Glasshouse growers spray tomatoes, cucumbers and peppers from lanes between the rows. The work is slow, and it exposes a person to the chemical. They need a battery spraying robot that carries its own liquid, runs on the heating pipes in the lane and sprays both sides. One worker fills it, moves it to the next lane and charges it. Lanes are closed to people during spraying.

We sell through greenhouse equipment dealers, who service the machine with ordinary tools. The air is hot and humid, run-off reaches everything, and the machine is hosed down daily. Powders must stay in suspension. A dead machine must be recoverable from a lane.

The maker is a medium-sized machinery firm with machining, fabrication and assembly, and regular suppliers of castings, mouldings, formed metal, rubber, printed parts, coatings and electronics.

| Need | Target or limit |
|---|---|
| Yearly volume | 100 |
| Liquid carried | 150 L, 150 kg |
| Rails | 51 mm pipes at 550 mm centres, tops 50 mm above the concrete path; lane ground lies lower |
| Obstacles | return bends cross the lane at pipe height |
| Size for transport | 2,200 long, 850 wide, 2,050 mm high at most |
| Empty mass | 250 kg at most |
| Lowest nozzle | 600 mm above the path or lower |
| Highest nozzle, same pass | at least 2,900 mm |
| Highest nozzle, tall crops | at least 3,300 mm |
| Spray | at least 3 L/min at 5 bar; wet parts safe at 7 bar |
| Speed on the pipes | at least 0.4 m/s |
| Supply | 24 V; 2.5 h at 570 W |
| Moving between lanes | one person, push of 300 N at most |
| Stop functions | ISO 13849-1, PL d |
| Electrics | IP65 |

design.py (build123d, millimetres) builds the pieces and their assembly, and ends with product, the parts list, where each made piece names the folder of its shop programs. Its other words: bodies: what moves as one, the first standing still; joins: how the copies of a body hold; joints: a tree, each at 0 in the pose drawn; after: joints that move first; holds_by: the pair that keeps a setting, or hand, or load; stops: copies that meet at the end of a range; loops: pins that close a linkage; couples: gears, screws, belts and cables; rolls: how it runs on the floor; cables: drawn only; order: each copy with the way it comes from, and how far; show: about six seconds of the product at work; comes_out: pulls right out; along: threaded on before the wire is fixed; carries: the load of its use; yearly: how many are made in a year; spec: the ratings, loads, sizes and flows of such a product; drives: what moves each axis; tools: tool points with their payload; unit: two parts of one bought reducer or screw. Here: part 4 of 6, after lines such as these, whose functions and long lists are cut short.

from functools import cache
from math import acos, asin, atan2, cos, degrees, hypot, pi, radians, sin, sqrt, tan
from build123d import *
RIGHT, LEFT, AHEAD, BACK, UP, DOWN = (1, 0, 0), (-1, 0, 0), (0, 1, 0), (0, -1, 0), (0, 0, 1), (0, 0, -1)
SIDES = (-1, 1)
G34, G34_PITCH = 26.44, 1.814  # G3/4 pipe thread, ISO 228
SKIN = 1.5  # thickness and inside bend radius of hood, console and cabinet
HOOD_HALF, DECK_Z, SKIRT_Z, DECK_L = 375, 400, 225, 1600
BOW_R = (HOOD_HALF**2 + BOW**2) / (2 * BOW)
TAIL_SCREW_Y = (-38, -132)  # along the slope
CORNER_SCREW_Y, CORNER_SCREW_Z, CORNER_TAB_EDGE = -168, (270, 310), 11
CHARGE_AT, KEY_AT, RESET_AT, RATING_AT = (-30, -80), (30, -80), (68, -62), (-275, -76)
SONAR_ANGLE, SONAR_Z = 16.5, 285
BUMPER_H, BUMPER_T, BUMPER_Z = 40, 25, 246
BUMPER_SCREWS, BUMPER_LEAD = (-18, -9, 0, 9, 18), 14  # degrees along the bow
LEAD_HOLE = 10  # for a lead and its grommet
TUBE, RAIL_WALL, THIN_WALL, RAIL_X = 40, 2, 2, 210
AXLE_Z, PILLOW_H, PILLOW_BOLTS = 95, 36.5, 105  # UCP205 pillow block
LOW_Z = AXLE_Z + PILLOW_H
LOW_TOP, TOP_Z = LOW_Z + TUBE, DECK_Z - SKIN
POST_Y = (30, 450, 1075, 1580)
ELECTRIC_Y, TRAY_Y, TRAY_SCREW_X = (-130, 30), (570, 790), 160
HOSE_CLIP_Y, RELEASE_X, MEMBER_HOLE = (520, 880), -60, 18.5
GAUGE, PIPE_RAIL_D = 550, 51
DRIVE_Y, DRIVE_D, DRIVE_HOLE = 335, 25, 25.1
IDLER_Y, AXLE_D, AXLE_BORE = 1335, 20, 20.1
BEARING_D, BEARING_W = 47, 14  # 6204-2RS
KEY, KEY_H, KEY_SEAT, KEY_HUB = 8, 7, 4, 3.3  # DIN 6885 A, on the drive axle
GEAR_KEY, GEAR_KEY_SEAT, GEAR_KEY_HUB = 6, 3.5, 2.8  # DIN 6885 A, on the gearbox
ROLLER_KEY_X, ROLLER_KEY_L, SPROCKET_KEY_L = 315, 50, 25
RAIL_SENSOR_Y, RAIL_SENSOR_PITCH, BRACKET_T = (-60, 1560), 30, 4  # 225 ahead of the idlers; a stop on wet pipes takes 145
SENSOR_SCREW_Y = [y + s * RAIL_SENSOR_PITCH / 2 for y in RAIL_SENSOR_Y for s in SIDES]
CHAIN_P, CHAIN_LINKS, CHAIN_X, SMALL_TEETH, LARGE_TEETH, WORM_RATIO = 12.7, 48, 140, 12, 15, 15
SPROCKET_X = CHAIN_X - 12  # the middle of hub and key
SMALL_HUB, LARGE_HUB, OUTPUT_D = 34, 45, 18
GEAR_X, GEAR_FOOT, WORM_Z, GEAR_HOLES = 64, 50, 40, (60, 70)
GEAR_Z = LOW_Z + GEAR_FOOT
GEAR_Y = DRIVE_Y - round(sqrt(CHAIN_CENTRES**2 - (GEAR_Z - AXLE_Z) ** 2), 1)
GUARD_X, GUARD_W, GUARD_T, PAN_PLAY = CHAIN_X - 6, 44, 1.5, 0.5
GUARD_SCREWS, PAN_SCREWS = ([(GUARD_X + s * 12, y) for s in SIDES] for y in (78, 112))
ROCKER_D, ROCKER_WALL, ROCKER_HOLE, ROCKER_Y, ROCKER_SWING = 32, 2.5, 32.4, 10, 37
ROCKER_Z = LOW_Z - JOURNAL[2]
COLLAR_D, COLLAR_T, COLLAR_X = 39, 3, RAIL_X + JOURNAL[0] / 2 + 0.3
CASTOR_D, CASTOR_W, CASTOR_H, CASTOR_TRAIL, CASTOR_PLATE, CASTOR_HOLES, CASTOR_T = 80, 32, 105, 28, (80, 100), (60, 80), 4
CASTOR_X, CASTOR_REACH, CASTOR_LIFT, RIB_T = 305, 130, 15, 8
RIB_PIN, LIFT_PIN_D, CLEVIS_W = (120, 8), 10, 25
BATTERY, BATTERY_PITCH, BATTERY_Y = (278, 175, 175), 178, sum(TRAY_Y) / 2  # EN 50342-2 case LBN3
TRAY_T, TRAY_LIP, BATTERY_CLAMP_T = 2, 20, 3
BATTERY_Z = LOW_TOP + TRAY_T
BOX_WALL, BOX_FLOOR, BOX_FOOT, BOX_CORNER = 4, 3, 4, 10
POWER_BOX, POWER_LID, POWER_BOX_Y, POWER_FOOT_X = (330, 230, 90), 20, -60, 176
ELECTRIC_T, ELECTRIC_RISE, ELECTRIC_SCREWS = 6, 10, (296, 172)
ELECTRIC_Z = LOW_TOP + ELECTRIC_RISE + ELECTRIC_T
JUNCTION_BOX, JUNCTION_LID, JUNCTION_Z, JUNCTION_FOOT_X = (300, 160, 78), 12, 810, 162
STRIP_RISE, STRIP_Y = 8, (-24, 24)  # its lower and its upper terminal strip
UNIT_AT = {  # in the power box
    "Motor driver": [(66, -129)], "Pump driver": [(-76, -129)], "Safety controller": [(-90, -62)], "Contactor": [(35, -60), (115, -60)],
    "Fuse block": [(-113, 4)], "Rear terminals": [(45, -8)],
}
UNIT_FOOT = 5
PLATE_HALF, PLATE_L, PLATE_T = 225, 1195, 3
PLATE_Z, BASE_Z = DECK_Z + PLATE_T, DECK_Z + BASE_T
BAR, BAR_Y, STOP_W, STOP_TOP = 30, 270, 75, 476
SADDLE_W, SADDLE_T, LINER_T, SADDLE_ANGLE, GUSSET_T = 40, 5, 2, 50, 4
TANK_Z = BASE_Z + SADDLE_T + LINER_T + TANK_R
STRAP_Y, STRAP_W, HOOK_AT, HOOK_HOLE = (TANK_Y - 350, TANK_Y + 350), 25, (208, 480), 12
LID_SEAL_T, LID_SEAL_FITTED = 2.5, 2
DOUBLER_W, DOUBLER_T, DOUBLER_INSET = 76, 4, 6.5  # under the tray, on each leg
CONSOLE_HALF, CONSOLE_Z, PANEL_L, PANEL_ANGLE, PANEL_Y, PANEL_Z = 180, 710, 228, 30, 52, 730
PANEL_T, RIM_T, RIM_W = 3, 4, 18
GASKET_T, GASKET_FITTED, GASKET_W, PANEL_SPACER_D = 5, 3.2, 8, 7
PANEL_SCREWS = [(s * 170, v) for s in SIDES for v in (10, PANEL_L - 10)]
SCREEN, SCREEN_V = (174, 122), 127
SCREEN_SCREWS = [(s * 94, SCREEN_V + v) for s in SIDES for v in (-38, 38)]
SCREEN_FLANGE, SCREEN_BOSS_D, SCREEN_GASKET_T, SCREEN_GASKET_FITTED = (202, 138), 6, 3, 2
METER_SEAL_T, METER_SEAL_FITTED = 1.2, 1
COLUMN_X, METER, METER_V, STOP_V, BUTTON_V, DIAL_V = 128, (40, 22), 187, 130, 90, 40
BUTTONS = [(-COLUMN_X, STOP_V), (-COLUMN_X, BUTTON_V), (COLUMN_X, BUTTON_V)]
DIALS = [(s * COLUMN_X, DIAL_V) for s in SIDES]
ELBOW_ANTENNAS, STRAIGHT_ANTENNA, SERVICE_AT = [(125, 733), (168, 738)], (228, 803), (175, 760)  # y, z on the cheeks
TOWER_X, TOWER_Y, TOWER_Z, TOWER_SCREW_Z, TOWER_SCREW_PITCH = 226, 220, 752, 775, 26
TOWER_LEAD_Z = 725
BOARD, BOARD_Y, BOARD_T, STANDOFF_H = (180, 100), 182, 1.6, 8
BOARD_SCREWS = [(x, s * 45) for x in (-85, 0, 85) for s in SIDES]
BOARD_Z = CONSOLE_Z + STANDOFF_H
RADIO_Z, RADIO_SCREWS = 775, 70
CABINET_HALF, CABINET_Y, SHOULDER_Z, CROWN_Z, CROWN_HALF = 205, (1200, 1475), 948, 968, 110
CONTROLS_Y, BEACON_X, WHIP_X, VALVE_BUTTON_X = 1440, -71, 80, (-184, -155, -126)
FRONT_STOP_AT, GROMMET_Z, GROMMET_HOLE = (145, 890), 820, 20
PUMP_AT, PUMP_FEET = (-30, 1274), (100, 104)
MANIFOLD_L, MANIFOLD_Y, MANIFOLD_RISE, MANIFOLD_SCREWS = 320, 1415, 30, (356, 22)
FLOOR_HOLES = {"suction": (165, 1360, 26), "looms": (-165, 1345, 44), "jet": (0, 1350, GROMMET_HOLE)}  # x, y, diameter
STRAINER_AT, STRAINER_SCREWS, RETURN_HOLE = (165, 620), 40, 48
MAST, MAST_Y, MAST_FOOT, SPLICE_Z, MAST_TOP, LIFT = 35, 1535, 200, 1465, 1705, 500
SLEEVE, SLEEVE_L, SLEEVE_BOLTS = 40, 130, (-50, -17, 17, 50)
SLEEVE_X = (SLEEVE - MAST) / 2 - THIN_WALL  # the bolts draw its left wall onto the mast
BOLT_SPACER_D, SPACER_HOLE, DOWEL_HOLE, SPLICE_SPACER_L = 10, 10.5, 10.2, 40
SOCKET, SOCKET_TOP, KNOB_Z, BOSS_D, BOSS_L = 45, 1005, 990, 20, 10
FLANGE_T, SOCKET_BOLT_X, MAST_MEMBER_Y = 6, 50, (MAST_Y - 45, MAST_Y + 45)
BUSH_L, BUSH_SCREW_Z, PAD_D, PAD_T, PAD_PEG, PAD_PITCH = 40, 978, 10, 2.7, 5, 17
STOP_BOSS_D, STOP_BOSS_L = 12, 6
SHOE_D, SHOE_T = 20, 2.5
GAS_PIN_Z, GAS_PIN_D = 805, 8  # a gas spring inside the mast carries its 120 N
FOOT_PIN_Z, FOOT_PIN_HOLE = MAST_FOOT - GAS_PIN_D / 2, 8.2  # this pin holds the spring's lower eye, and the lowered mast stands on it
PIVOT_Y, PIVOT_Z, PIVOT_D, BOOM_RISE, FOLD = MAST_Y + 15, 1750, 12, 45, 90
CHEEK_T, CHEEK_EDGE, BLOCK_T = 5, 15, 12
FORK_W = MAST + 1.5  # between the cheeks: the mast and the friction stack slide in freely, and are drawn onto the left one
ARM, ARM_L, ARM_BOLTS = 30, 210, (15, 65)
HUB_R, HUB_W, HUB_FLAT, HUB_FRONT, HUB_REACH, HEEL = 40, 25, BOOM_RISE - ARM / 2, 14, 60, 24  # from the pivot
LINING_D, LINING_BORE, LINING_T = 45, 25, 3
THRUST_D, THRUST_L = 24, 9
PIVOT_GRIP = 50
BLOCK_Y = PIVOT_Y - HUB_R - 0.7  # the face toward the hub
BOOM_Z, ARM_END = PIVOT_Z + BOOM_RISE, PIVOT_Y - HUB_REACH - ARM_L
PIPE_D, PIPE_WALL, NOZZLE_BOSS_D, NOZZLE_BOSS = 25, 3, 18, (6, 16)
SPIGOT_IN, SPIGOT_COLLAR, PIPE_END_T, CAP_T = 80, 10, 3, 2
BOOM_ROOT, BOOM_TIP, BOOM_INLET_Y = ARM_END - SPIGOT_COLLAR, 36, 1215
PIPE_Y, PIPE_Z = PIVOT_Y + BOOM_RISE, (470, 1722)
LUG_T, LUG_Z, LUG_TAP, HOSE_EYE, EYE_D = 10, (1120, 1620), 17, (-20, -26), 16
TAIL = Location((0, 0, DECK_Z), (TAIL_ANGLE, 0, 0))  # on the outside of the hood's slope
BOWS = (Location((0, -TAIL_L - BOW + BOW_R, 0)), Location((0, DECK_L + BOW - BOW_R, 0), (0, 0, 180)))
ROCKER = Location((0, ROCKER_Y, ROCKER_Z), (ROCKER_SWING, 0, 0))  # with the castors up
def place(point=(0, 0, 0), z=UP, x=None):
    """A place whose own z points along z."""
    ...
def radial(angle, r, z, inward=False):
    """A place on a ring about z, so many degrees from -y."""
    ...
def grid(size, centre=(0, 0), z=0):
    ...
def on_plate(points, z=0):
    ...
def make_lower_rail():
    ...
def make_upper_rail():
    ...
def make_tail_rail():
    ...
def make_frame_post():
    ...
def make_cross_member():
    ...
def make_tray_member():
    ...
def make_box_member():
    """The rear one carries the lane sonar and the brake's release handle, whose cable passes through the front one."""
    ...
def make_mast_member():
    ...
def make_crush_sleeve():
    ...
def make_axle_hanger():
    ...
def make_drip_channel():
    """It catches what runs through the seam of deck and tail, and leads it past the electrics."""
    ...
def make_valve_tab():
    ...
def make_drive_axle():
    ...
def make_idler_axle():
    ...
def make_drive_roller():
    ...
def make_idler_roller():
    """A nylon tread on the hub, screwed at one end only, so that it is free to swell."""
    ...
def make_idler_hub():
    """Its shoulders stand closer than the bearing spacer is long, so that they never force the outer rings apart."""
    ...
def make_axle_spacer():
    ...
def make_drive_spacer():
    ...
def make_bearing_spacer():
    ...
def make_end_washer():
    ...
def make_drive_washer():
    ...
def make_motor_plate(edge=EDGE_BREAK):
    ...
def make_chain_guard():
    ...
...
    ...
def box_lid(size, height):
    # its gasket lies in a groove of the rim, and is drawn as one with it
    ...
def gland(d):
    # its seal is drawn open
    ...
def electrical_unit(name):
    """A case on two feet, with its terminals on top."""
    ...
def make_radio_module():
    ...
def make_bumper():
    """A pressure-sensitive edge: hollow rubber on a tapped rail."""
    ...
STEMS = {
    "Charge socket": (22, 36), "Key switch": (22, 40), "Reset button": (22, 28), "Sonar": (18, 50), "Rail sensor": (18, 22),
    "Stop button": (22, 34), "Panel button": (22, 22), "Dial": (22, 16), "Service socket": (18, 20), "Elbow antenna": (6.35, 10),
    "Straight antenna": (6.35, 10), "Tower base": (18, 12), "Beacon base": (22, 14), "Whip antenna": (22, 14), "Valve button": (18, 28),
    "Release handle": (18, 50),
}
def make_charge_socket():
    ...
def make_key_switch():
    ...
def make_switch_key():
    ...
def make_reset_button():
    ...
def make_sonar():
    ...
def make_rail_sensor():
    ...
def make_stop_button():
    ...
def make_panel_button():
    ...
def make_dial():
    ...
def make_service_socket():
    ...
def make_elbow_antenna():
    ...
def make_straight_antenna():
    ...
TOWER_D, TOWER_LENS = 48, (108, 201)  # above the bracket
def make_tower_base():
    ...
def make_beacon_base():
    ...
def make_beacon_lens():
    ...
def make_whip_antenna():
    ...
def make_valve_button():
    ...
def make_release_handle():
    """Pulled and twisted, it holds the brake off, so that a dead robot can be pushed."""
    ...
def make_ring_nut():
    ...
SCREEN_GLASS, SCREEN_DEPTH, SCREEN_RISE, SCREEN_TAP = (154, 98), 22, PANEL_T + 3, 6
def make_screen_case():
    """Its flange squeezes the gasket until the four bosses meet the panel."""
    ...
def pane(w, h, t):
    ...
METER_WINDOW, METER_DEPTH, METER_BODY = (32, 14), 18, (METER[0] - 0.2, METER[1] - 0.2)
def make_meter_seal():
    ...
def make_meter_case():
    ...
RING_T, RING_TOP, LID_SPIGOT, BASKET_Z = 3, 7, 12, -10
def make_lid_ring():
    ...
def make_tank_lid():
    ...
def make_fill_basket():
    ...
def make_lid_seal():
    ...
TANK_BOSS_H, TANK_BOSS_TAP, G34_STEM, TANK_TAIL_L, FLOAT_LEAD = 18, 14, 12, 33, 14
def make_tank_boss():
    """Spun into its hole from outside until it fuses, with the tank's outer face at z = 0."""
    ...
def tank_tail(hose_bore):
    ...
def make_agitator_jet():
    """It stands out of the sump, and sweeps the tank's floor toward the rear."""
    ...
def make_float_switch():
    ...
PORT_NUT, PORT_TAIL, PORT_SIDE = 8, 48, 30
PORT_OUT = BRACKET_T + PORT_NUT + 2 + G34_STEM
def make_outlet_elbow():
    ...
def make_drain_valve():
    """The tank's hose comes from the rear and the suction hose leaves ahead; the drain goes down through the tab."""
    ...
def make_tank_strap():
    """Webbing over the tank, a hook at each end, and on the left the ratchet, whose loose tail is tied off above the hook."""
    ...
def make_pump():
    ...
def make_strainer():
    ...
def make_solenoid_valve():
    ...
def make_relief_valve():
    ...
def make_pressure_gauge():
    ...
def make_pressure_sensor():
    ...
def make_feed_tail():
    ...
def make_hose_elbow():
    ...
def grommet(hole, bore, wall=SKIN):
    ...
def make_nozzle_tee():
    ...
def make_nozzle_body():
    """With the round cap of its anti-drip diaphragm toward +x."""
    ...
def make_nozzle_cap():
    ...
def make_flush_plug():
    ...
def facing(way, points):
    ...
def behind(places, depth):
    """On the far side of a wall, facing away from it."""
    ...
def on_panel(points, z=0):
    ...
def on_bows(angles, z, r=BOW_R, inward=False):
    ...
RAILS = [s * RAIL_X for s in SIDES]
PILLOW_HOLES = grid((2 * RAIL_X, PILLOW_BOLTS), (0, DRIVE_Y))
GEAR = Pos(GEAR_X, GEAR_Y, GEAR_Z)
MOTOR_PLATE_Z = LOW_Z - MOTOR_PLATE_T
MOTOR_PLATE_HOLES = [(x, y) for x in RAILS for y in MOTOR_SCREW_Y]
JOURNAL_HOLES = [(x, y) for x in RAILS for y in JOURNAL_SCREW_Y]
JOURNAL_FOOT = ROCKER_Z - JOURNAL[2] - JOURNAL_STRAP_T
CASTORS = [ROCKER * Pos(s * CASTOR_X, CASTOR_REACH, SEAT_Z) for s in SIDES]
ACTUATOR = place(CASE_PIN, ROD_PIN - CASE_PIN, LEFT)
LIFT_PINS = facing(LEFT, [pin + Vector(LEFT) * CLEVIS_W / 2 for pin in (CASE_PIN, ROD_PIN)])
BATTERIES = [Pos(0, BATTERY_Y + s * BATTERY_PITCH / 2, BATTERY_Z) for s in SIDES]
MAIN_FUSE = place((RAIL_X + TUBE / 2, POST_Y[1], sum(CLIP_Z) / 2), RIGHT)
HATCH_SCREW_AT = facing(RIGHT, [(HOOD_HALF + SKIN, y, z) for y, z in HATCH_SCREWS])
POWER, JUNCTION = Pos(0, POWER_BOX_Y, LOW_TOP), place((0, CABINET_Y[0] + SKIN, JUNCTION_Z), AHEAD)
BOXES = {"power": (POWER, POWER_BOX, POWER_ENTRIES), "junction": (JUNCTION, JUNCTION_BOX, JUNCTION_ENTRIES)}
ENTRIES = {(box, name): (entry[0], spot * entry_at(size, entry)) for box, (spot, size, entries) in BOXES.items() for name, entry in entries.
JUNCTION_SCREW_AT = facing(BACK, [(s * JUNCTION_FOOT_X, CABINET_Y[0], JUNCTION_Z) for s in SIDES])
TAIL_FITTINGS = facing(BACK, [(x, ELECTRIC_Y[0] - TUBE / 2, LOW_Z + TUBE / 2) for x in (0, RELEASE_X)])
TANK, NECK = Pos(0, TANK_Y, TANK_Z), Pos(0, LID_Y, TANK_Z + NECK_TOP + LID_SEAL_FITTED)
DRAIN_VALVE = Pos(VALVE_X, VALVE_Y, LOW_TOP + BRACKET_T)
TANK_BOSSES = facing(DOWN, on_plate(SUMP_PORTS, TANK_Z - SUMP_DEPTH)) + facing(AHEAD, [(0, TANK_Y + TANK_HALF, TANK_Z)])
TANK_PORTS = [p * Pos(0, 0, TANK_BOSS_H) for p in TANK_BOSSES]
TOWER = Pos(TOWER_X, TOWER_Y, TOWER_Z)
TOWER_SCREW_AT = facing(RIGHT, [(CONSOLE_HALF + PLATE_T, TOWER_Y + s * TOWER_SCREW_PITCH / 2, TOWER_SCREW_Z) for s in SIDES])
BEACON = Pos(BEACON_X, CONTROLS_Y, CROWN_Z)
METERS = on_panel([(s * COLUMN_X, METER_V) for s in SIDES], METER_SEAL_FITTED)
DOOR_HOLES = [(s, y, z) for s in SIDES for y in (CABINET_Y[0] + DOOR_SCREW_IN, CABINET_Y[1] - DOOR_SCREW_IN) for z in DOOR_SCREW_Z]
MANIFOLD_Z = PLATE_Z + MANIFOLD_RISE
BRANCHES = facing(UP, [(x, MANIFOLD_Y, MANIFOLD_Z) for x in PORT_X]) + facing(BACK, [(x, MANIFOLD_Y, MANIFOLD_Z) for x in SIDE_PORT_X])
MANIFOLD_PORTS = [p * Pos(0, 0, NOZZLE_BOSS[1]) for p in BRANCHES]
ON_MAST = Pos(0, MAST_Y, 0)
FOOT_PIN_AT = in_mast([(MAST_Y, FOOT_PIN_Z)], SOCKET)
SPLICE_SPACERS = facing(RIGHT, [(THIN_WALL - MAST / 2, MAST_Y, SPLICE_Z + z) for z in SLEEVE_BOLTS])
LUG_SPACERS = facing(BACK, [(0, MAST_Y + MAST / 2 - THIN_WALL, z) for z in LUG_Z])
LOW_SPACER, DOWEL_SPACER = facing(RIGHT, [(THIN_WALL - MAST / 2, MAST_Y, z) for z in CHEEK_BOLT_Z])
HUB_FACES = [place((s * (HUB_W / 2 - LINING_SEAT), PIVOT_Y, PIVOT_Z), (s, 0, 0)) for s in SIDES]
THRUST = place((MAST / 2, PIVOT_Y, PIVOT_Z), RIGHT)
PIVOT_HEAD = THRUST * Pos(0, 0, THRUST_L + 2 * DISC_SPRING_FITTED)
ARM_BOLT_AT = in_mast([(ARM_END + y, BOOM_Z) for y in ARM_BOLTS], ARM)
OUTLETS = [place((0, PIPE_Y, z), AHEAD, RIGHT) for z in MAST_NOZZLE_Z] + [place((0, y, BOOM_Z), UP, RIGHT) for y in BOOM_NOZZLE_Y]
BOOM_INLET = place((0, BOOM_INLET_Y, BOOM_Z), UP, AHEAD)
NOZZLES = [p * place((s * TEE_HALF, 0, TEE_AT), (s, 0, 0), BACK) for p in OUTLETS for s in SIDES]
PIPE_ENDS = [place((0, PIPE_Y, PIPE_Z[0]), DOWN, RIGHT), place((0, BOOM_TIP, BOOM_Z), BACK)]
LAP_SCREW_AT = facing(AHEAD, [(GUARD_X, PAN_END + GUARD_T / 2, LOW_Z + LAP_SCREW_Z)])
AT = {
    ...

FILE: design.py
    "Pillow washer": [place((x, y, z), way) for z, way in ((LOW_Z - PILLOW_BASE, DOWN), (LOW_TOP, UP)) for x, y, _ in PILLOW_HOLES],
    "Pillow nut": [Pos(x, y, LOW_TOP + 2) for x, y, _ in PILLOW_HOLES],
    "Roller key": [Pos(s * ROLLER_KEY_X, DRIVE_Y, AXLE_Z + DRIVE_D / 2 - KEY_SEAT) for s in SIDES],
    "Axle key": [Pos(SPROCKET_X, DRIVE_Y, AXLE_Z + DRIVE_D / 2 - KEY_SEAT)],
    "Sprocket key": [Pos(SPROCKET_X, GEAR_Y, GEAR_Z + OUTPUT_D / 2 - GEAR_KEY_SEAT)],
    "Large sprocket": [Pos(CHAIN_X, DRIVE_Y, AXLE_Z)],
    "Small sprocket": [Pos(CHAIN_X, GEAR_Y, GEAR_Z)],
    "Large sprocket screw": [Pos(CHAIN_X + SET_SCREW_X, DRIVE_Y, AXLE_Z + DRIVE_D / 2 + KEY_H - KEY_SEAT + 6)],
    "Small sprocket screw": [Pos(CHAIN_X + SET_SCREW_X, GEAR_Y, GEAR_Z + OUTPUT_D / 2 + GEAR_KEY - GEAR_KEY_SEAT + 5)],
    "Chain": [Pos(CHAIN_X, DRIVE_Y, AXLE_Z)],
    **{name: [GEAR] for name in ("Gearbox housing", "Worm wheel", "Motor stator", "Motor rotor", "Motor brake", "Motor encoder")},
    "Motor plate": [Pos(0, 0, MOTOR_PLATE_Z)],
    "Gearbox screw": facing(DOWN, grid(GEAR_HOLES, (GEAR_X, GEAR_Y), MOTOR_PLATE_Z)),
    "Motor plate washer": facing(DOWN, on_plate(MOTOR_PLATE_HOLES, MOTOR_PLATE_Z)),
    "Motor plate screw": facing(DOWN, on_plate(MOTOR_PLATE_HOLES, MOTOR_PLATE_Z - 1.6)),
    "Chain guard": [Pos(GUARD_X, 0, LOW_Z)],
    "Guard side": facing(RIGHT, [(GUARD_X + GUARD_W / 2, 0, LOW_Z)]),
    "Guard back": facing(RIGHT, [(GUARD_X - GUARD_W / 2 - GUARD_T, 0, LOW_Z)]),
    "Guard nut": behind(LAP_SCREW_AT, 2 * GUARD_T),
    "Chain pan": [Pos(GUARD_X, 0, LOW_Z)],
    "Pan side": facing(RIGHT, [(GUARD_X + s * (GUARD_W / 2 + PAN_PLAY + GUARD_T / 2) - GUARD_T / 2, 0, LOW_Z) for s in SIDES]),
    "Guard screw": facing(UP, on_plate(GUARD_SCREWS, LOW_Z + GUARD_T)) + facing(DOWN, on_plate(PAN_SCREWS, MOTOR_PLATE_Z - GUARD_T)) + LAP_SCREW_AT,
    "Sensor bracket": [place((-RAIL_X, y, LOW_Z), DOWN) for y in RAIL_SENSOR_Y],
    "Bracket screw": facing(DOWN, [(-RAIL_X, y, LOW_Z - BRACKET_T) for y in SENSOR_SCREW_Y]),
    "Rail sensor": facing(DOWN, [(-GAUGE / 2, y, LOW_Z - BRACKET_T) for y in RAIL_SENSOR_Y]),
    "Release handle": TAIL_FITTINGS[1:],
    "Outrigger": [Pos(-CASTOR_X + RIB_T / 2, POST_Y[0], TOP_Z - TUBE / 2)],
    "Actuator lug": facing(RIGHT, [(-CASTOR_X - RIB_T / 2, POST_Y[0], TOP_Z - TUBE / 2)]),
    "Rocker tube": [ROCKER * place((-CASTOR_X - RIB_T, 0, 0), RIGHT)],

    "Rocker collar": [ROCKER * place((s * COLLAR_X, 0, 0), (s, 0, 0)) for s in SIDES],
    "Rocker plug": [ROCKER * place((s * (CASTOR_X + RIB_T), 0, 0), (s, 0, 0)) for s in SIDES],
    "Rocker rib": [ROCKER * place((s * CASTOR_X - RIB_T / 2, 0, 0), RIGHT) for s in SIDES],
    "Rocker bearing": [place((x, ROCKER_Y, ROCKER_Z), way) for way in (RIGHT, LEFT) for x in RAILS],
    "Bearing strap": [Pos(x, ROCKER_Y, JOURNAL_FOOT) for x in RAILS],
    "Bearing screw": facing(DOWN, on_plate(JOURNAL_HOLES, JOURNAL_FOOT)),
    **{name: CASTORS for name in ("Castor seat", "Castor plate", "Castor fork")},
    "Castor wheel": [p * place((0, *CASTOR_AXLE), RIGHT) for p in CASTORS],
    "Castor screw": [p * place(hole, DOWN) for p in CASTORS for hole in grid(CASTOR_HOLES, z=-CASTOR_T)],
    "Actuator case": [ACTUATOR],
    "Actuator rod": [ACTUATOR],
    "Actuator pin": LIFT_PINS,
    "Actuator nut": behind(LIFT_PINS, CLEVIS_W),
    "Power box": [POWER],
    "Power box lid": [POWER * Pos(0, 0, POWER_BOX[2])],
    "Power box screw": [POWER * Pos(x, y, BOX_FOOT) for x, y, _ in POWER_FEET],
    "Cover screw": [spot * Pos(*corner) for spot, size, _ in BOXES.values() for corner in box_corners(size, size[2] + LID_CLAMP)],
    "Small gland": [spot for d, spot in ENTRIES.values() if d == 12],
    "Large gland": [spot for d, spot in ENTRIES.values() if d == 16],
    "Electrical plate": [POWER * Pos(0, 0, ELECTRIC_RISE)],
    "Electrical plate screw": [POWER * Pos(x, y, z + ELECTRIC_T) for x, y, z in POWER_BOSSES],
    **{name: [Pos(x, y, ELECTRIC_Z) for x, y in places] for name, places in UNIT_AT.items()},
    "Unit screw": facing(UP, on_plate(UNIT_SCREWS, ELECTRIC_Z + UNIT_FOOT)) + [JUNCTION * Pos(x, y, z + UNIT_FOOT) for x, y, z in JUNCTION_BOSSES],
    "Battery tray": [Pos(0, BATTERY_Y, LOW_TOP)],
    "Tray divider": [Pos(0, BATTERY_Y, BATTERY_Z)],
    "Battery clamp": [Location((0, BATTERY_Y, BATTERY_Z), (0, 0, turn)) for turn in (180, 0)],
    "Tray screw": [Pos(s * TRAY_SCREW_X, y, BATTERY_Z + BATTERY_CLAMP_T) for s in SIDES for y in TRAY_Y],
    "Battery": BATTERIES,
    "Main fuse": [MAIN_FUSE],
    "Hood deck": [Pos(0, 0, DECK_Z)],
    "Hood tail": [TAIL],
    "Tail band": BOWS[:1],
    "Corner tab": facing(RIGHT, [(s * (HOOD_HALF - SKIN - BRACKET_T / 2) - BRACKET_T / 2, 0, 0) for s in SIDES]),
    "Corner screw": [place((s * HOOD_HALF, CORNER_SCREW_Y, z), (s, 0, 0)) for s in SIDES for z in CORNER_SCREW_Z],
    "Nose band": BOWS[1:],
    "Bumper": BOWS,
    "Bumper screw": on_bows(BUMPER_SCREWS, BUMPER_Z, BOW_R - SKIN - 0.01, True),
    "Sonar": on_bows([s * SONAR_ANGLE for s in SIDES], SONAR_Z) + [BOWS[1] * radial(0, BOW_R, SONAR_Z), TAIL_FITTINGS[0]],
    "Tail screw": [TAIL * Pos(x, y, 0) for x in RAILS for y in TAIL_SCREW_Y],
    "Rating plate": [TAIL * Pos(*RATING_AT)],
    "Charge socket": [TAIL * Pos(*CHARGE_AT)],
    "Key switch": [TAIL * Pos(*KEY_AT)],
    "Switch key": [TAIL * Pos(*KEY_AT)],
    "Reset button": [TAIL * Pos(*RESET_AT)],
    "Base plate": [Pos(0, 0, DECK_Z)],
    "Deck screw": facing(UP, on_plate(PLATE_SCREWS, BASE_Z) + on_plate(CABINET_SCREWS, PLATE_Z)),
    "Battery hatch": facing(RIGHT, [(HOOD_HALF, 0, 0)]),
    "Hatch screw": HATCH_SCREW_AT,
    "Hatch nut": behind(HATCH_SCREW_AT, 2 * SKIN),
    "Cradle bar": [Pos(0, BAR_Y, BASE_Z + BAR / 2)],
    "Bar plug": [place((s * (PLATE_HALF - 4), BAR_Y, BASE_Z + BAR / 2), (s, 0, 0)) for s in SIDES],
    "Tank stop": [Pos(0, BAR_Y, BASE_Z + BAR)],
    "Saddle band": facing(BACK, [(0, y, TANK_Z) for y in STRAP_Y]),
    "Saddle liner": facing(BACK, [(0, y, TANK_Z) for y in STRAP_Y]),
    "Saddle gusset": [place((0, y + s * GUSSET_T / 2, BASE_Z), (0, -s, 0)) for y in STRAP_Y for s in SIDES],
    "Tank": [TANK],
    "Tank strap": [Pos(0, y, TANK_Z) for y in STRAP_Y],
    "Lid ring": [NECK],
    "Lid seal": [NECK * Pos(0, 0, -LID_SEAL_FITTED)],
    "Lid screw": [NECK * Pos(x, y, RING_T) for x, y in LID_SCREWS],
    "Tank lid": [NECK],
    "Fill basket": [NECK * Pos(0, 0, BASKET_Z)],
    "Tank boss": TANK_BOSSES,
    **{name: [port] for name, port in zip(("Outlet tail", "Float switch", "Agitator jet", "Return tail"), TANK_PORTS)},
    "Drain valve": [DRAIN_VALVE],
    "Bulkhead nut": behind([DRAIN_VALVE], BRACKET_T),
    "Outlet elbow": [DRAIN_VALVE * place((0, 0, G34_STEM - PORT_OUT), DOWN, AHEAD)],
    "Console leg": facing(UP, on_plate(LEGS, BASE_Z)),
    "Left leg seal": [Pos(*LEGS[0], DECK_Z)],
    "Right leg seal": [Pos(*LEGS[1], DECK_Z)],
    "Console doubler": facing(UP, on_plate(LEGS, CONSOLE_Z - DOUBLER_T)),
    "Console tray": [Pos(0, 0, CONSOLE_Z)],
    "Left cheek": [place((-CONSOLE_HALF, 0, 0), RIGHT)],
    "Right cheek": [place((CONSOLE_HALF - SKIN, 0, 0), RIGHT)],
    "Console rim": on_panel([(0, 0)], -RIM_UNDER),
    "Panel gasket": on_panel([(0, 0)], -PANEL_T - (GASKET_FITTED + GASKET_T) / 2),
    "Panel spacer": on_panel(PANEL_SCREWS, -PANEL_T - GASKET_FITTED),
    "Control panel": on_panel([(0, 0)], -PANEL_T),
    "Panel screw": on_panel(PANEL_SCREWS),
    "Screen case": on_panel([(0, SCREEN_V)], -PANEL_T),
    "Screen glass": on_panel([(0, SCREEN_V)], SCREEN_RISE - PANEL_T - 2),
    "Screen gasket": on_panel([(0, SCREEN_V)], -PANEL_T - (SCREEN_GASKET_FITTED + SCREEN_GASKET_T) / 2),
    "Screen screw": on_panel(SCREEN_SCREWS),
    "Meter case": METERS,
    "Meter seal": [p * Pos(0, 0, -METER_SEAL_FITTED) for p in METERS],
    "Meter window": [p * Pos(0, 0, 2) for p in METERS],
    "Panel button": on_panel(BUTTONS),
    "Dial": on_panel(DIALS),
    "Stop button": on_panel([(COLUMN_X, STOP_V)]) + facing(AHEAD, [(FRONT_STOP_AT[0], CABINET_Y[1], FRONT_STOP_AT[1])]),
    "Elbow antenna": facing(RIGHT, [(CONSOLE_HALF, *p) for p in ELBOW_ANTENNAS]),
    "Straight antenna": facing(LEFT, [(-CONSOLE_HALF, *STRAIGHT_ANTENNA)]),
    "Service socket": facing(LEFT, [(-CONSOLE_HALF, *SERVICE_AT)]),
    "Tower bracket": [Pos(CONSOLE_HALF, TOWER_Y, TOWER_Z)],
    "Tower screw": TOWER_SCREW_AT,
    "Tower nut": behind(TOWER_SCREW_AT, PLATE_T + SKIN),
    "Tower base": [TOWER],
    "Tower lens": [TOWER * Pos(0, 0, TOWER_LENS[0])],
    "Lead grommet": facing(RIGHT, [(CONSOLE_HALF, TOWER_Y, TOWER_LEAD_Z)]) + on_bows([BUMPER_LEAD], BUMPER_Z, BOW_R - SKIN, True),
    "Standoff": [Pos(x, BOARD_Y + y, CONSOLE_Z) for x, y in BOARD_SCREWS],
    "Control board": [Pos(0, BOARD_Y, BOARD_Z)],
    "Board screw": [Pos(x, BOARD_Y + y, BOARD_Z + BOARD_T) for x, y in BOARD_SCREWS],
    "Radio module": facing(BACK, [(0, CONSOLE_Y[1] - SKIN, RADIO_Z)]),
    "Radio screw": facing(AHEAD, [(s * RADIO_SCREWS / 2, CONSOLE_Y[1], RADIO_Z) for s in SIDES]),
    "Cabinet floor": [Pos(0, 0, DECK_Z)],
    "Floor nut": [Pos(x, y, PLATE_Z) for x, y, _ in PUMP_SCREWS + MANIFOLD_BOLTS],
    "Cabinet rear": [Pos(0, CABINET_Y[0], 0)],
    "Cabinet front": [Location((0, CABINET_Y[1], 0), (0, 0, 180))],
    "Cabinet top": [Pos(0, CABINET_Y[0], 0)],
    "Cabinet door": [place((s * WALL_HALF, sum(CABINET_Y) / 2, 0), (s, 0, 0), (0, s, 0)) for s in SIDES],
    "Door nut": [place((s * (WALL_HALF - SKIN), y, z), (-s, 0, 0)) for s, y, z in DOOR_HOLES],
    "Door screw": [place((s * CABINET_HALF, y, z), (s, 0, 0)) for s, y, z in DOOR_HOLES],
    "Beacon base": [BEACON],
    "Beacon lens": [BEACON],
    "Whip antenna": [Pos(WHIP_X, CONTROLS_Y, CROWN_Z)],
    "Valve button": [Pos(x, CONTROLS_Y, SHOULDER_Z) for x in VALVE_BUTTON_X],
    "Hose grommet": facing(AHEAD, [(x, CABINET_Y[1], GROMMET_Z) for x in (PORT_X[0], PORT_X[-1])]),
    "Jet grommet": [Pos(*FLOOR_HOLES["jet"][:2], PLATE_Z)],
    "Suction grommet": [Pos(*FLOOR_HOLES["suction"][:2], PLATE_Z)],
    "Loom grommet": [Pos(*FLOOR_HOLES["looms"][:2], PLATE_Z)],
    "Junction box": [JUNCTION],
    "Junction box lid": [JUNCTION * Pos(0, 0, JUNCTION_BOX[2])],
    "Front terminals": [JUNCTION * Pos(0, y, STRIP_RISE) for y in STRIP_Y],
    "Terminals screw": JUNCTION_SCREW_AT,
    "Terminals nut": behind(JUNCTION_SCREW_AT, SKIN + BOX_FOOT),
    "Pump": [Pos(*PUMP_AT, PLATE_Z)],
    "Pump screw": [Pos(x, y, PLATE_Z + UNIT_FOOT) for x, y, _ in PUMP_SCREWS],
    "Strainer": [Pos(STRAINER_AT[0], CABINET_Y[0] + SKIN, STRAINER_AT[1])],
    "Strainer screw": facing(BACK, [(STRAINER_AT[0] + s * STRAINER_SCREWS / 2, CABINET_Y[0], STRAINER_AT[1]) for s in SIDES]),
    "Manifold": facing(RIGHT, [(-MANIFOLD_L / 2, MANIFOLD_Y, MANIFOLD_Z)]),
    "Manifold foot": [Location((0, MANIFOLD_Y, PLATE_Z), (0, 0, turn)) for turn in (180, 0)],
    "Manifold screw": [Pos(x, y, PLATE_Z + PLATE_T) for x, y, _ in MANIFOLD_BOLTS],
    "Solenoid valve": [MANIFOLD_PORTS[k] for k in (0, 1, 4)],
    "Relief valve": [MANIFOLD_PORTS[2]],
    "Pressure gauge": [MANIFOLD_PORTS[3]],
    "Pressure sensor": [MANIFOLD_PORTS[5]],
    "Feed tail": [MANIFOLD_PORTS[6]],
    "Hose elbow": [PIPE_ENDS[0] * Pos(0, 0, PIPE_END_T), BOOM_INLET * Pos(0, 0, NOZZLE_BOSS[1])],
    "Socket tube": [ON_MAST],
    "Socket flange": [ON_MAST * Pos(0, 0, DECK_Z)],
    "Clamp boss": facing(BACK, [(0, MAST_Y - SOCKET / 2, KNOB_Z)]),
    "Stop boss": [place((s * SOCKET / 2, MAST_Y, BUSH_SCREW_Z), (s, 0, 0)) for s in SIDES],
    "Socket bolt": facing(UP, on_plate(SOCKET_BOLTS, DECK_Z + FLANGE_T)),
    "Socket nut": facing(DOWN, on_plate(SOCKET_BOLTS, TOP_Z - TUBE)),
    "Guide bush": [ON_MAST * Pos(0, 0, SOCKET_TOP)],
    "Bush screw": [place((s * (SOCKET / 2 + STOP_BOSS_L), MAST_Y, BUSH_SCREW_Z), (s, 0, 0)) for s in SIDES],
    "Clamp shoe": facing(BACK, [(0, MAST_Y - MAST / 2, KNOB_Z)]),
    "Clamp knob": facing(BACK, [(0, MAST_Y - MAST / 2 - SHOE_T, KNOB_Z)]),
    "Lock knob": facing(BACK, [(0, PIVOT_Y - HUB_R, PIVOT_Z)]),
    "Lower mast": [ON_MAST],
    "Guide pad": [ON_MAST * seat for seat in PAD_SEATS],
    "Gas spring tube": [ON_MAST * Pos(0, 0, GAS_PIN_Z)],
    "Gas spring rod": [ON_MAST * Pos(0, 0, FOOT_PIN_Z)],
    "Eye pin": facing(RIGHT, [(THIN_WALL - MAST / 2, MAST_Y, GAS_PIN_Z)]),
    "Eye screw": facing(LEFT, [(-MAST / 2, MAST_Y, GAS_PIN_Z)]),
    "Foot pin": FOOT_PIN_AT,
    "Foot pin nut": behind(FOOT_PIN_AT, SOCKET),
    "Mast sleeve": [ON_MAST * Pos(SLEEVE_X, 0, SPLICE_Z)],
    "Sleeve seal": [ON_MAST * Pos(0, 0, SPLICE_Z + SLEEVE_L / 2)],
    "Upper mast": [ON_MAST],
    "Splice spacer": [*SPLICE_SPACERS, DOWEL_SPACER],
    "Mast spacer": [*LUG_SPACERS, LOW_SPACER],
    "Mast bolt": [*(p * Pos(0, 0, SPLICE_SPACER_L) for p in SPLICE_SPACERS), LOW_SPACER * Pos(0, 0, MAST)],
    "Cheek bolt": [DOWEL_SPACER * Pos(0, 0, SPLICE_SPACER_L)],
    "Mast nut": behind(SPLICE_SPACERS, 2 * THIN_WALL) + behind([LOW_SPACER, DOWEL_SPACER], THIN_WALL + CHEEK_T),
    "Knuckle cheek": facing(RIGHT, [(-MAST / 2 - CHEEK_T, PIVOT_Y, PIVOT_Z)]),
    "Thrust cheek": facing(RIGHT, [(FORK_W - MAST / 2, PIVOT_Y, PIVOT_Z)]),
    "Lock block": facing(BACK, [(0, BLOCK_Y, PIVOT_Z)]),
    "Heel stop": facing(BACK, [(0, PIVOT_Y + HUB_FLAT, PIVOT_Z)]),
    "Thrust sleeve": [THRUST],
    "Disc spring": [THRUST * Pos(0, 0, THRUST_L), *behind([PIVOT_HEAD], 0)],
    "Pivot screw": [PIVOT_HEAD],
    "Pivot nut": behind([THRUST], MAST + CHEEK_T),  # the shoulder ends inside the left cheek, so that this nut sets the drag
    "Pivot bush": HUB_FACES,
    "Friction lining": HUB_FACES,
    "Friction plate": [p * Pos(0, 0, LINING_T) for p in HUB_FACES],
    "Boom hub": facing(RIGHT, [(-HUB_W / 2, PIVOT_Y, PIVOT_Z)]),
    "Boom arm": facing(AHEAD, [(0, ARM_END, BOOM_Z)]),
    "Boom spigot": facing(AHEAD, [(0, ARM_END, BOOM_Z)]),
    "Arm seal": facing(BACK, [(0, ARM_END, BOOM_Z)]),
    "Arm bolt": ARM_BOLT_AT,
    "Arm nut": behind(ARM_BOLT_AT, ARM),
    "Boom pipe": facing(BACK, [(0, BOOM_ROOT, BOOM_Z)]),
    "Spray pipe": [Pos(0, PIPE_Y, PIPE_Z[0])],
    "Pipe lug": [Pos(0, PIPE_Y, z - LUG_T / 2) for z in LUG_Z],
    "Eye grommet": [Pos(HOSE_EYE[0], PIPE_Y + HOSE_EYE[1], z + LUG_T / 2) for z in LUG_Z],
    "Lug screw": [p * Pos(0, 0, MAST) for p in LUG_SPACERS],
    "Pipe cap": [Pos(0, PIPE_Y, PIPE_Z[1])],
    "Pipe end": PIPE_ENDS,
    "Flush plug": [PIPE_ENDS[1] * Pos(0, 0, PIPE_END_T)],
    "Nozzle boss": [p * Pos(0, 0, NOZZLE_BOSS[0]) for p in (*OUTLETS, BOOM_INLET, *BRANCHES)],
    "Nozzle tee": [p * Pos(0, 0, NOZZLE_BOSS[1]) for p in OUTLETS],
    "Nozzle body": NOZZLES,
    "Nozzle cap": NOZZLES,
}

# The nut behind each panel fitting: fitting, copy and the wall between them
WALLS = {"Sonar": SKIN + 0.09, "Rail sensor": BRACKET_T, "Panel button": PANEL_T, "Dial": PANEL_T, "Stop button-1": PANEL_T, "Tower base": PLATE_T,
         "Sonar-6": TUBE, "Release handle": TUBE}
PANEL_NUTS = {22: "Ring nut", 18: "Sensor nut", 6.35: "Antenna nut"}
NUT_OF = {}
for fitted, (thread, _) in STEMS.items():
    for number, spot in enumerate(AT[fitted], 1):
        nuts = AT.setdefault(PANEL_NUTS[thread], [])
        nuts += behind([spot], WALLS.get(f"{fitted}-{number}", WALLS.get(fitted, SKIN)))
        NUT_OF[f"{fitted}-{number}"] = f"{PANEL_NUTS[thread]}-{len(nuts)}"


def copies(name, piece):
    return [spot * piece for spot in AT[name]]


if __name__ == "__main__":
    assembly = Compound(children=[
        *copies("Lower rail", make_lower_rail()),  # Lower rail
        *copies("Upper rail", make_upper_rail()),  # Upper rail
        *copies("Tail rail", make_tail_rail()),  # Tail rail
        *copies("Frame post", make_frame_post()),  # Frame post
        *copies("Cross member", make_cross_member()),  # Cross member
        *copies("Tray member", make_tray_member()),  # Tray member
        *copies("Box member", make_box_member()),  # Box member
        *copies("Member grommet", grommet(MEMBER_HOLE, 8, RAIL_WALL)),  # Member grommet
        *copies("Mast member", make_mast_member()),  # Mast member
        *copies("Crush sleeve", make_crush_sleeve()),  # Crush sleeve
        *copies("Rail plug", tube_plug(TUBE, RAIL_WALL)),  # Rail plug
        *copies("Axle hanger", make_axle_hanger()),  # Axle hanger
        *copies("Drip channel", make_drip_channel()),  # Drip channel
        *copies("Valve tab", make_valve_tab()),  # Valve tab
        *copies("Rivet nut", rivet_nut(6, RAIL_WALL)),  # Rivet nut
        *copies("Cable clip", make_cable_clip()),  # Cable clip
        *copies("Hose clip", make_hose_clip()),  # Hose clip
        *copies("Clip screw", tapping_screw(9.5)),  # Clip screw
        *copies("Drive axle", make_drive_axle()),  # Drive axle
        *copies("Idler axle", make_idler_axle()),  # Idler axle
        *copies("Drive roller", make_drive_roller()),  # Drive roller
        *copies("Idler roller", make_idler_roller()),  # Idler roller
        *copies("Idler hub", make_idler_hub()),  # Idler hub
        *copies("Wheel centre", make_wheel_centre()),  # Wheel centre
        *copies("Wheel tyre", make_wheel_tyre()),  # Wheel tyre
        *copies("Wheel screw", screw(6, 30)),  # Wheel screw
        *copies("Axle spacer", make_axle_spacer()),  # Axle spacer
        *copies("Drive spacer", make_drive_spacer()),  # Drive spacer
        *copies("Bearing spacer", make_bearing_spacer()),  # Bearing spacer
        *copies("Bearing inner ring", ring(28.6, AXLE_D, BEARING_W)),  # Bearing inner ring
        *copies("Bearing outer ring", ring(BEARING_D, 29.2, BEARING_W)),  # Bearing outer ring
        *copies("End washer", make_end_washer()),  # End washer
        *copies("Drive washer", make_drive_washer()),  # Drive washer
        *copies("Axle screw", screw(10, 25)),  # Axle screw
        *copies("Pillow block", make_pillow_block()),  # Pillow block
        *copies("Pillow insert", make_pillow_insert()),  # Pillow insert
        *copies("Insert screw", set_screw(5)),  # Insert screw
        *copies("Pillow bolt", screw(10, 80)),  # Pillow bolt
        *copies("Pillow washer", ring(20, 10.5, 2)),  # Pillow washer
        *copies("Pillow nut", lock_nut(10)),  # Pillow nut
        *copies("Roller key", parallel_key(KEY, KEY_H, ROLLER_KEY_L)),  # Roller key
        *copies("Axle key", parallel_key(KEY, KEY_H, SPROCKET_KEY_L)),  # Axle key
        *copies("Sprocket key", parallel_key(GEAR_KEY, GEAR_KEY, SPROCKET_KEY_L)),  # Sprocket key
        *copies("Large sprocket", make_large_sprocket()),  # Large sprocket
        *copies("Small sprocket", make_small_sprocket()),  # Small sprocket
        *copies("Large sprocket screw", set_screw(6)),  # Large sprocket screw
        *copies("Small sprocket screw", set_screw(5)),  # Small sprocket screw
        *copies("Chain", make_chain()),  # Chain
        *copies("Gearbox housing", make_gearbox_housing()),  # Gearbox housing
        *copies("Worm wheel", make_worm_wheel()),  # Worm wheel
        *copies("Motor stator", make_motor_stator()),  # Motor stator
        *copies("Motor rotor", make_motor_rotor()),  # Motor rotor
        *copies("Motor brake", make_motor_brake()),  # Motor brake
        *copies("Motor encoder", make_motor_encoder()),  # Motor encoder
        *copies("Motor plate", make_motor_plate()),  # Motor plate
        *copies("Gearbox screw", screw(6, 20)),  # Gearbox screw
        *copies("Motor plate washer", ring(12, 6.4, 1.6)),  # Motor plate washer
        *copies("Motor plate screw", screw(6, 25)),  # Motor plate screw
        *copies("Chain guard", make_chain_guard()),  # Chain guard
        *copies("Guard side", make_guard_side()),  # Guard side
        *copies("Guard back", make_guard_back()),  # Guard back
        *copies("Guard nut", make_clinch_nut()),  # Guard nut
        *copies("Chain pan", make_chain_pan()),  # Chain pan
        *copies("Pan side", make_pan_side()),  # Pan side
        *copies("Guard screw", screw(5, 8, button=True)),  # Guard screw
        *copies("Sensor bracket", make_sensor_bracket()),  # Sensor bracket
        *copies("Bracket screw", screw(6, 16)),  # Bracket screw
        *copies("Rail sensor", make_rail_sensor()),  # Rail sensor
        *copies("Release handle", make_release_handle()),  # Release handle
        *copies("Outrigger", make_outrigger()),  # Outrigger
        *copies("Actuator lug", make_actuator_lug()),  # Actuator lug
        *copies("Rocker tube", make_rocker_tube()),  # Rocker tube
        *copies("Rocker collar", make_rocker_collar()),  # Rocker collar
        *copies("Rocker plug", make_rocker_plug()),  # Rocker plug
        *copies("Rocker rib", make_rocker_rib()),  # Rocker rib
        *copies("Rocker bearing", make_rocker_bearing()),  # Rocker bearing
        *copies("Bearing strap", make_bearing_strap()),  # Bearing strap
        *copies("Bearing screw", screw(6, 60)),  # Bearing screw
        *copies("Castor seat", make_castor_seat()),  # Castor seat
        *copies("Castor plate", make_castor_plate()),  # Castor plate
        *copies("Castor fork", make_castor_fork()),  # Castor fork
        *copies("Castor wheel", make_castor_wheel()),  # Castor wheel
        *copies("Castor screw", screw(8, 12)),  # Castor screw
        *copies("Actuator case", make_actuator_case()),  # Actuator case
        *copies("Actuator rod", make_actuator_rod()),  # Actuator rod
        *copies("Actuator pin", shoulder_screw(LIFT_PIN_D, CLEVIS_W)),  # Actuator pin
        *copies("Actuator nut", lock_nut(8)),  # Actuator nut
        *copies("Power box", make_power_box()),  # Power box
        *copies("Power box lid", box_lid(POWER_BOX, POWER_LID)),  # Power box lid
        *copies("Power box screw", screw(6, 20, button=True)),  # Power box screw
        *copies("Cover screw", screw(5, 16)),  # Cover screw
        *copies("Small gland", gland(12)),  # Small gland
        *copies("Large gland", gland(16)),  # Large gland
        *copies("Electrical plate", make_electrical_plate()),  # Electrical plate
        *copies("Electrical plate screw", screw(5, 12, button=True)),  # Electrical plate screw
        *copies("Battery tray", make_battery_tray()),  # Battery tray
        *copies("Tray divider", make_tray_divider()),  # Tray divider
        *copies("Battery clamp", make_battery_clamp()),  # Battery clamp

        *copies("Tray screw", screw(6, 20, button=True)),  # Tray screw
        *copies("Motor driver", electrical_unit("Motor driver")),  # Motor driver
        *copies("Pump driver", electrical_unit("Pump driver")),  # Pump driver
        *copies("Safety controller", electrical_unit("Safety controller")),  # Safety controller
        *copies("Contactor", electrical_unit("Contactor")),  # Contactor
        *copies("Fuse block", electrical_unit("Fuse block")),  # Fuse block
        *copies("Rear terminals", electrical_unit("Rear terminals")),  # Rear terminals
        *copies("Unit screw", screw(4, 10)),  # Unit screw
        *copies("Battery", make_battery()),  # Battery
        *copies("Main fuse", make_main_fuse()),  # Main fuse
        *copies("Hood deck", make_hood_deck()),  # Hood deck
        *copies("Hood tail", make_hood_tail()),  # Hood tail
        *copies("Tail band", make_tail_band()),  # Tail band
        *copies("Corner tab", make_corner_tab()),  # Corner tab
        *copies("Corner screw", screw(5, 8, button=True)),  # Corner screw
        *copies("Nose band", make_nose_band()),  # Nose band
        *copies("Bumper", make_bumper()),  # Bumper
        *copies("Bumper screw", screw(5, 10, button=True)),  # Bumper screw
        *copies("Sonar", make_sonar()),  # Sonar
        *copies("Tail screw", screw(6, 16, button=True)),  # Tail screw
        *copies("Rating plate", make_rating_plate()),  # Rating plate
        *copies("Charge socket", make_charge_socket()),  # Charge socket
        *copies("Key switch", make_key_switch()),  # Key switch
        *copies("Switch key", make_switch_key()),  # Switch key
        *copies("Reset button", make_reset_button()),  # Reset button
        *copies("Base plate", make_base_plate()),  # Base plate
        *copies("Deck screw", screw(6, 20, button=True)),  # Deck screw
        *copies("Battery hatch", make_battery_hatch()),  # Battery hatch
        *copies("Hatch screw", screw(5, 8, button=True)),  # Hatch screw
        *copies("Hatch nut", make_clinch_nut()),  # Hatch nut
        *copies("Cradle bar", make_cradle_bar()),  # Cradle bar
        *copies("Bar plug", tube_plug(BAR, THIN_WALL)),  # Bar plug
        *copies("Tank stop", make_tank_stop()),  # Tank stop
        *copies("Saddle band", make_saddle_band()),  # Saddle band
        *copies("Saddle liner", make_saddle_liner()),  # Saddle liner
        *copies("Saddle gusset", make_saddle_gusset()),  # Saddle gusset
        *copies("Tank", make_tank()),  # Tank
        *copies("Tank strap", make_tank_strap()),  # Tank strap
        *copies("Lid ring", make_lid_ring()),  # Lid ring
        *copies("Lid seal", make_lid_seal()),  # Lid seal
        *copies("Lid screw", tapping_screw(16)),  # Lid screw
        *copies("Tank lid", make_tank_lid()),  # Tank lid
        *copies("Fill basket", make_fill_basket()),  # Fill basket
        *copies("Tank boss", make_tank_boss()),  # Tank boss
        *copies("Outlet tail", tank_tail(12)),  # Outlet tail
        *copies("Return tail", tank_tail(8)),  # Return tail
        *copies("Agitator jet", make_agitator_jet()),  # Agitator jet
        *copies("Bulkhead nut", nut(G34, 36, PORT_NUT)),  # Bulkhead nut
        *copies("Outlet elbow", make_outlet_elbow()),  # Outlet elbow
        *copies("Drain valve", make_drain_valve()),  # Drain valve
        *copies("Float switch", make_float_switch()),  # Float switch
        *copies("Console leg", make_console_leg()),  # Console leg
        *copies("Left leg seal", make_left_leg_seal()),  # Left leg seal
        *copies("Right leg seal", make_right_leg_seal()),  # Right leg seal
        *copies("Console doubler", make_console_doubler()),  # Console doubler
        *copies("Console tray", make_console_tray()),  # Console tray
        *copies("Left cheek", make_left_cheek()),  # Left cheek
        *copies("Right cheek", make_right_cheek()),  # Right cheek
        *copies("Console rim", make_console_rim()),  # Console rim
        *copies("Panel gasket", make_panel_gasket()),  # Panel gasket
        *copies("Panel spacer", ring(PANEL_SPACER_D, 4.3, GASKET_FITTED)),  # Panel spacer
        *copies("Control panel", make_control_panel()),  # Control panel
        *copies("Panel screw", screw(4, 10, button=True)),  # Panel screw
        *copies("Screen case", make_screen_case()),  # Screen case
        *copies("Screen glass", pane(*SCREEN_GLASS, 2)),  # Screen glass
        *copies("Screen gasket", make_screen_gasket()),  # Screen gasket
        *copies("Screen screw", screw(3, 8, button=True)),  # Screen screw
        *copies("Meter case", make_meter_case()),  # Meter case
        *copies("Meter seal", make_meter_seal()),  # Meter seal
        *copies("Meter window", pane(*METER_WINDOW, 1)),  # Meter window
        *copies("Panel button", make_panel_button()),  # Panel button
        *copies("Dial", make_dial()),  # Dial
        *copies("Stop button", make_stop_button()),  # Stop button
        *copies("Elbow antenna", make_elbow_antenna()),  # Elbow antenna
        *copies("Straight antenna", make_straight_antenna()),  # Straight antenna
        *copies("Service socket", make_service_socket()),  # Service socket
        *copies("Tower bracket", make_tower_bracket()),  # Tower bracket
        *copies("Tower screw", screw(5, 8, button=True)),  # Tower screw
        *copies("Tower nut", make_clinch_nut()),  # Tower nut
        *copies("Tower base", make_tower_base()),  # Tower base
        *copies("Tower lens", ring(TOWER_D, 20, TOWER_LENS[1] - TOWER_LENS[0])),  # Tower lens
        *copies("Lead grommet", grommet(LEAD_HOLE, 4.2)),  # Lead grommet
        *copies("Standoff", ring(4.2, 3, STANDOFF_H)),  # Standoff
        *copies("Control board", make_control_board()),  # Control board
        *copies("Board screw", screw(3, 8, button=True)),  # Board screw
        *copies("Radio module", make_radio_module()),  # Radio module
        *copies("Radio screw", screw(4, 8, button=True)),  # Radio screw
        *copies("Cabinet floor", make_cabinet_floor()),  # Cabinet floor
        *copies("Floor nut", rivet_nut(5, PLATE_T)),  # Floor nut
        *copies("Cabinet rear", make_cabinet_rear()),  # Cabinet rear
        *copies("Cabinet front", make_cabinet_front()),  # Cabinet front
        *copies("Cabinet top", make_cabinet_top()),  # Cabinet top
        *copies("Cabinet door", make_cabinet_door()),  # Cabinet door
        *copies("Door nut", make_clinch_nut()),  # Door nut
        *copies("Door screw", screw(5, 8, button=True)),  # Door screw
        *copies("Beacon base", make_beacon_base()),  # Beacon base
        *copies("Beacon lens", make_beacon_lens()),  # Beacon lens
        *copies("Whip antenna", make_whip_antenna()),  # Whip antenna
        *copies("Valve button", make_valve_button()),  # Valve button
        *copies("Hose grommet", grommet(GROMMET_HOLE, 13)),  # Hose grommet
        *copies("Jet grommet", grommet(GROMMET_HOLE, 13, PLATE_T)),  # Jet grommet
        *copies("Suction grommet", grommet(FLOOR_HOLES["suction"][2], 17, PLATE_T)),  # Suction grommet
        *copies("Loom grommet", grommet(FLOOR_HOLES["looms"][2], 36, PLATE_T)),  # Loom grommet
        *copies("Junction box", make_junction_box()),  # Junction box
        *copies("Junction box lid", box_lid(JUNCTION_BOX, JUNCTION_LID)),  # Junction box lid
        *copies("Front terminals", electrical_unit("Front terminals")),  # Front terminals
        *copies("Terminals screw", screw(4, 12, button=True)),  # Terminals screw
        *copies("Terminals nut", lock_nut(4)),  # Terminals nut
        *copies("Pump", make_pump()),  # Pump
        *copies("Pump screw", screw(5, 16, button=True)),  # Pump screw
        *copies("Strainer", make_strainer()),  # Strainer
        *copies("Strainer screw", screw(5, 12, button=True)),  # Strainer screw
        *copies("Manifold", make_manifold()),  # Manifold
        *copies("Manifold foot", make_manifold_foot()),  # Manifold foot
        *copies("Manifold screw", screw(5, 16, button=True)),  # Manifold screw
        *copies("Solenoid valve", make_solenoid_valve()),  # Solenoid valve
        *copies("Pressure gauge", make_pressure_gauge()),  # Pressure gauge
        *copies("Relief valve", make_relief_valve()),  # Relief valve
        *copies("Pressure sensor", make_pressure_sensor()),  # Pressure sensor
        *copies("Feed tail", make_feed_tail()),  # Feed tail
        *copies("Hose elbow", make_hose_elbow()),  # Hose elbow
        *copies("Socket tube", make_socket_tube()),  # Socket tube
        *copies("Socket flange", make_socket_flange()),  # Socket flange
        *copies("Clamp boss", make_clamp_boss()),  # Clamp boss
        *copies("Stop boss", make_stop_boss()),  # Stop boss
        *copies("Socket bolt", screw(10, 60)),  # Socket bolt
        *copies("Socket nut", lock_nut(10)),  # Socket nut
        *copies("Guide bush", make_guide_bush()),  # Guide bush
        *copies("Bush screw", screw(5, 10, button=True)),  # Bush screw
        *copies("Clamp shoe", make_clamp_shoe()),  # Clamp shoe
        *copies("Clamp knob", make_clamp_knob()),  # Clamp knob
        *copies("Lock knob", make_lock_knob()),  # Lock knob
        *copies("Lower mast", make_lower_mast()),  # Lower mast
        *copies("Guide pad", make_guide_pad()),  # Guide pad
        *copies("Gas spring tube", make_gas_spring_tube()),  # Gas spring tube
        *copies("Gas spring rod", make_gas_spring_rod()),  # Gas spring rod
        *copies("Eye pin", make_eye_pin()),  # Eye pin
        *copies("Eye screw", make_eye_screw()),  # Eye screw
        *copies("Foot pin", shoulder_screw(GAS_PIN_D, SOCKET)),  # Foot pin
        *copies("Foot pin nut", lock_nut(6)),  # Foot pin nut
        *copies("Mast sleeve", make_mast_sleeve()),  # Mast sleeve
        *copies("Sleeve seal", make_sleeve_seal()),  # Sleeve seal
        *copies("Upper mast", make_upper_mast()),  # Upper mast
        *copies("Splice spacer", ring(BOLT_SPACER_D, 6.4, SPLICE_SPACER_L)),  # Splice spacer
        *copies("Mast spacer", ring(BOLT_SPACER_D, 6.4, MAST)),  # Mast spacer
        *copies("Mast bolt", screw(6, 55, button=True)),  # Mast bolt
        *copies("Cheek bolt", screw(6, 60, button=True)),  # Cheek bolt
        *copies("Mast nut", lock_nut(6)),  # Mast nut
        *copies("Knuckle cheek", make_knuckle_cheek()),  # Knuckle cheek
        *copies("Thrust cheek", make_thrust_cheek()),  # Thrust cheek
        *copies("Lock block", make_lock_block()),  # Lock block
        *copies("Heel stop", make_heel_stop()),  # Heel stop
        *copies("Thrust sleeve", make_thrust_sleeve()),  # Thrust sleeve
        *copies("Disc spring", make_disc_spring()),  # Disc spring
        *copies("Pivot screw", shoulder_screw(PIVOT_D, PIVOT_GRIP)),  # Pivot screw
        *copies("Pivot nut", lock_nut(10)),  # Pivot nut
        *copies("Pivot bush", make_pivot_bush()),  # Pivot bush
        *copies("Friction lining", ring(LINING_D, LINING_BORE, LINING_T)),  # Friction lining
        *copies("Friction plate", make_friction_plate()),  # Friction plate
        *copies("Boom hub", make_boom_hub()),  # Boom hub
        *copies("Boom arm", make_boom_arm()),  # Boom arm
        *copies("Boom spigot", make_boom_spigot()),  # Boom spigot
        *copies("Arm seal", make_arm_seal()),  # Arm seal
        *copies("Arm bolt", screw(6, 40, button=True)),  # Arm bolt
        *copies("Arm nut", lock_nut(6)),  # Arm nut
        *copies("Boom pipe", make_boom_pipe()),  # Boom pipe
        *copies("Spray pipe", make_spray_pipe()),  # Spray pipe
        *copies("Pipe lug", make_pipe_lug()),  # Pipe lug
        *copies("Eye grommet", grommet(EYE_D, 13, LUG_T)),  # Eye grommet
        *copies("Lug screw", screw(6, 50, button=True)),  # Lug screw
        *copies("Pipe cap", make_pipe_cap()),  # Pipe cap
        *copies("Pipe end", make_pipe_end()),  # Pipe end
        *copies("Flush plug", make_flush_plug()),  # Flush plug
        *copies("Nozzle boss", make_nozzle_boss()),  # Nozzle boss
        *copies("Nozzle tee", make_nozzle_tee()),  # Nozzle tee
        *copies("Nozzle body", make_nozzle_body()),  # Nozzle body
        *copies("Nozzle cap", make_nozzle_cap()),  # Nozzle cap
        *copies("Ring nut", make_ring_nut()),  # Ring nut
        *copies("Sensor nut", nut(18, 24, 4)),  # Sensor nut
        *copies("Antenna nut", nut(6.35, 8, 2.5)),  # Antenna nut
    ])


# Pieces

BLUE, ORANGE, PALE, BLACK = "#2446a0 paint", "#f0522a paint", "#ec9468 paint", "black paint"
STEEL, STRONG_STEEL, SHEET, STAINLESS = "mild steel S235", "structural steel S355", "steel DC01", "stainless steel 304"
GEARMOTOR = "worm gearbox size 40, 15:1, with DC motor 24 V 300 W 1800 rpm, spring-applied brake with varistor, and encoder"
CASTOR = "swivel castor 80 x 32, polyurethane, plate 100 x 80, 150 kg"
LINEAR_ACTUATOR = "linear actuator 24 V 3500 N, stroke 75, 7 mm/s, self-locking, with limit switches, IP66"
GAS_SPRING = "gas spring 10/22, stroke 500, 110 N, damped both ways, an eye at each end, stainless"
NOZZLE = "anti-drip nozzle G1/4 with bayonet cap and hollow-cone tip, 0.25 L/min at 5 bar"


def made(material, finish, *names, **more):
    return {name: {"folder": name.lower().replace(" ", "_"), "material": material, "finish": finish, **more} for name in names}


def standard(size, *names, **more):
    return {name: {"bought": size, **more} for name in names}


def stainless(size, *names):
    return standard(size, *names, finish="stainless steel")


def male(d, pitch, start, end):
    return {"male": True, "d": d, "pitch": pitch, "from": list(start), "to": list(end)}


def female(d, pitch, start, end):
    return {**male(d, pitch, start, end), "male": False}
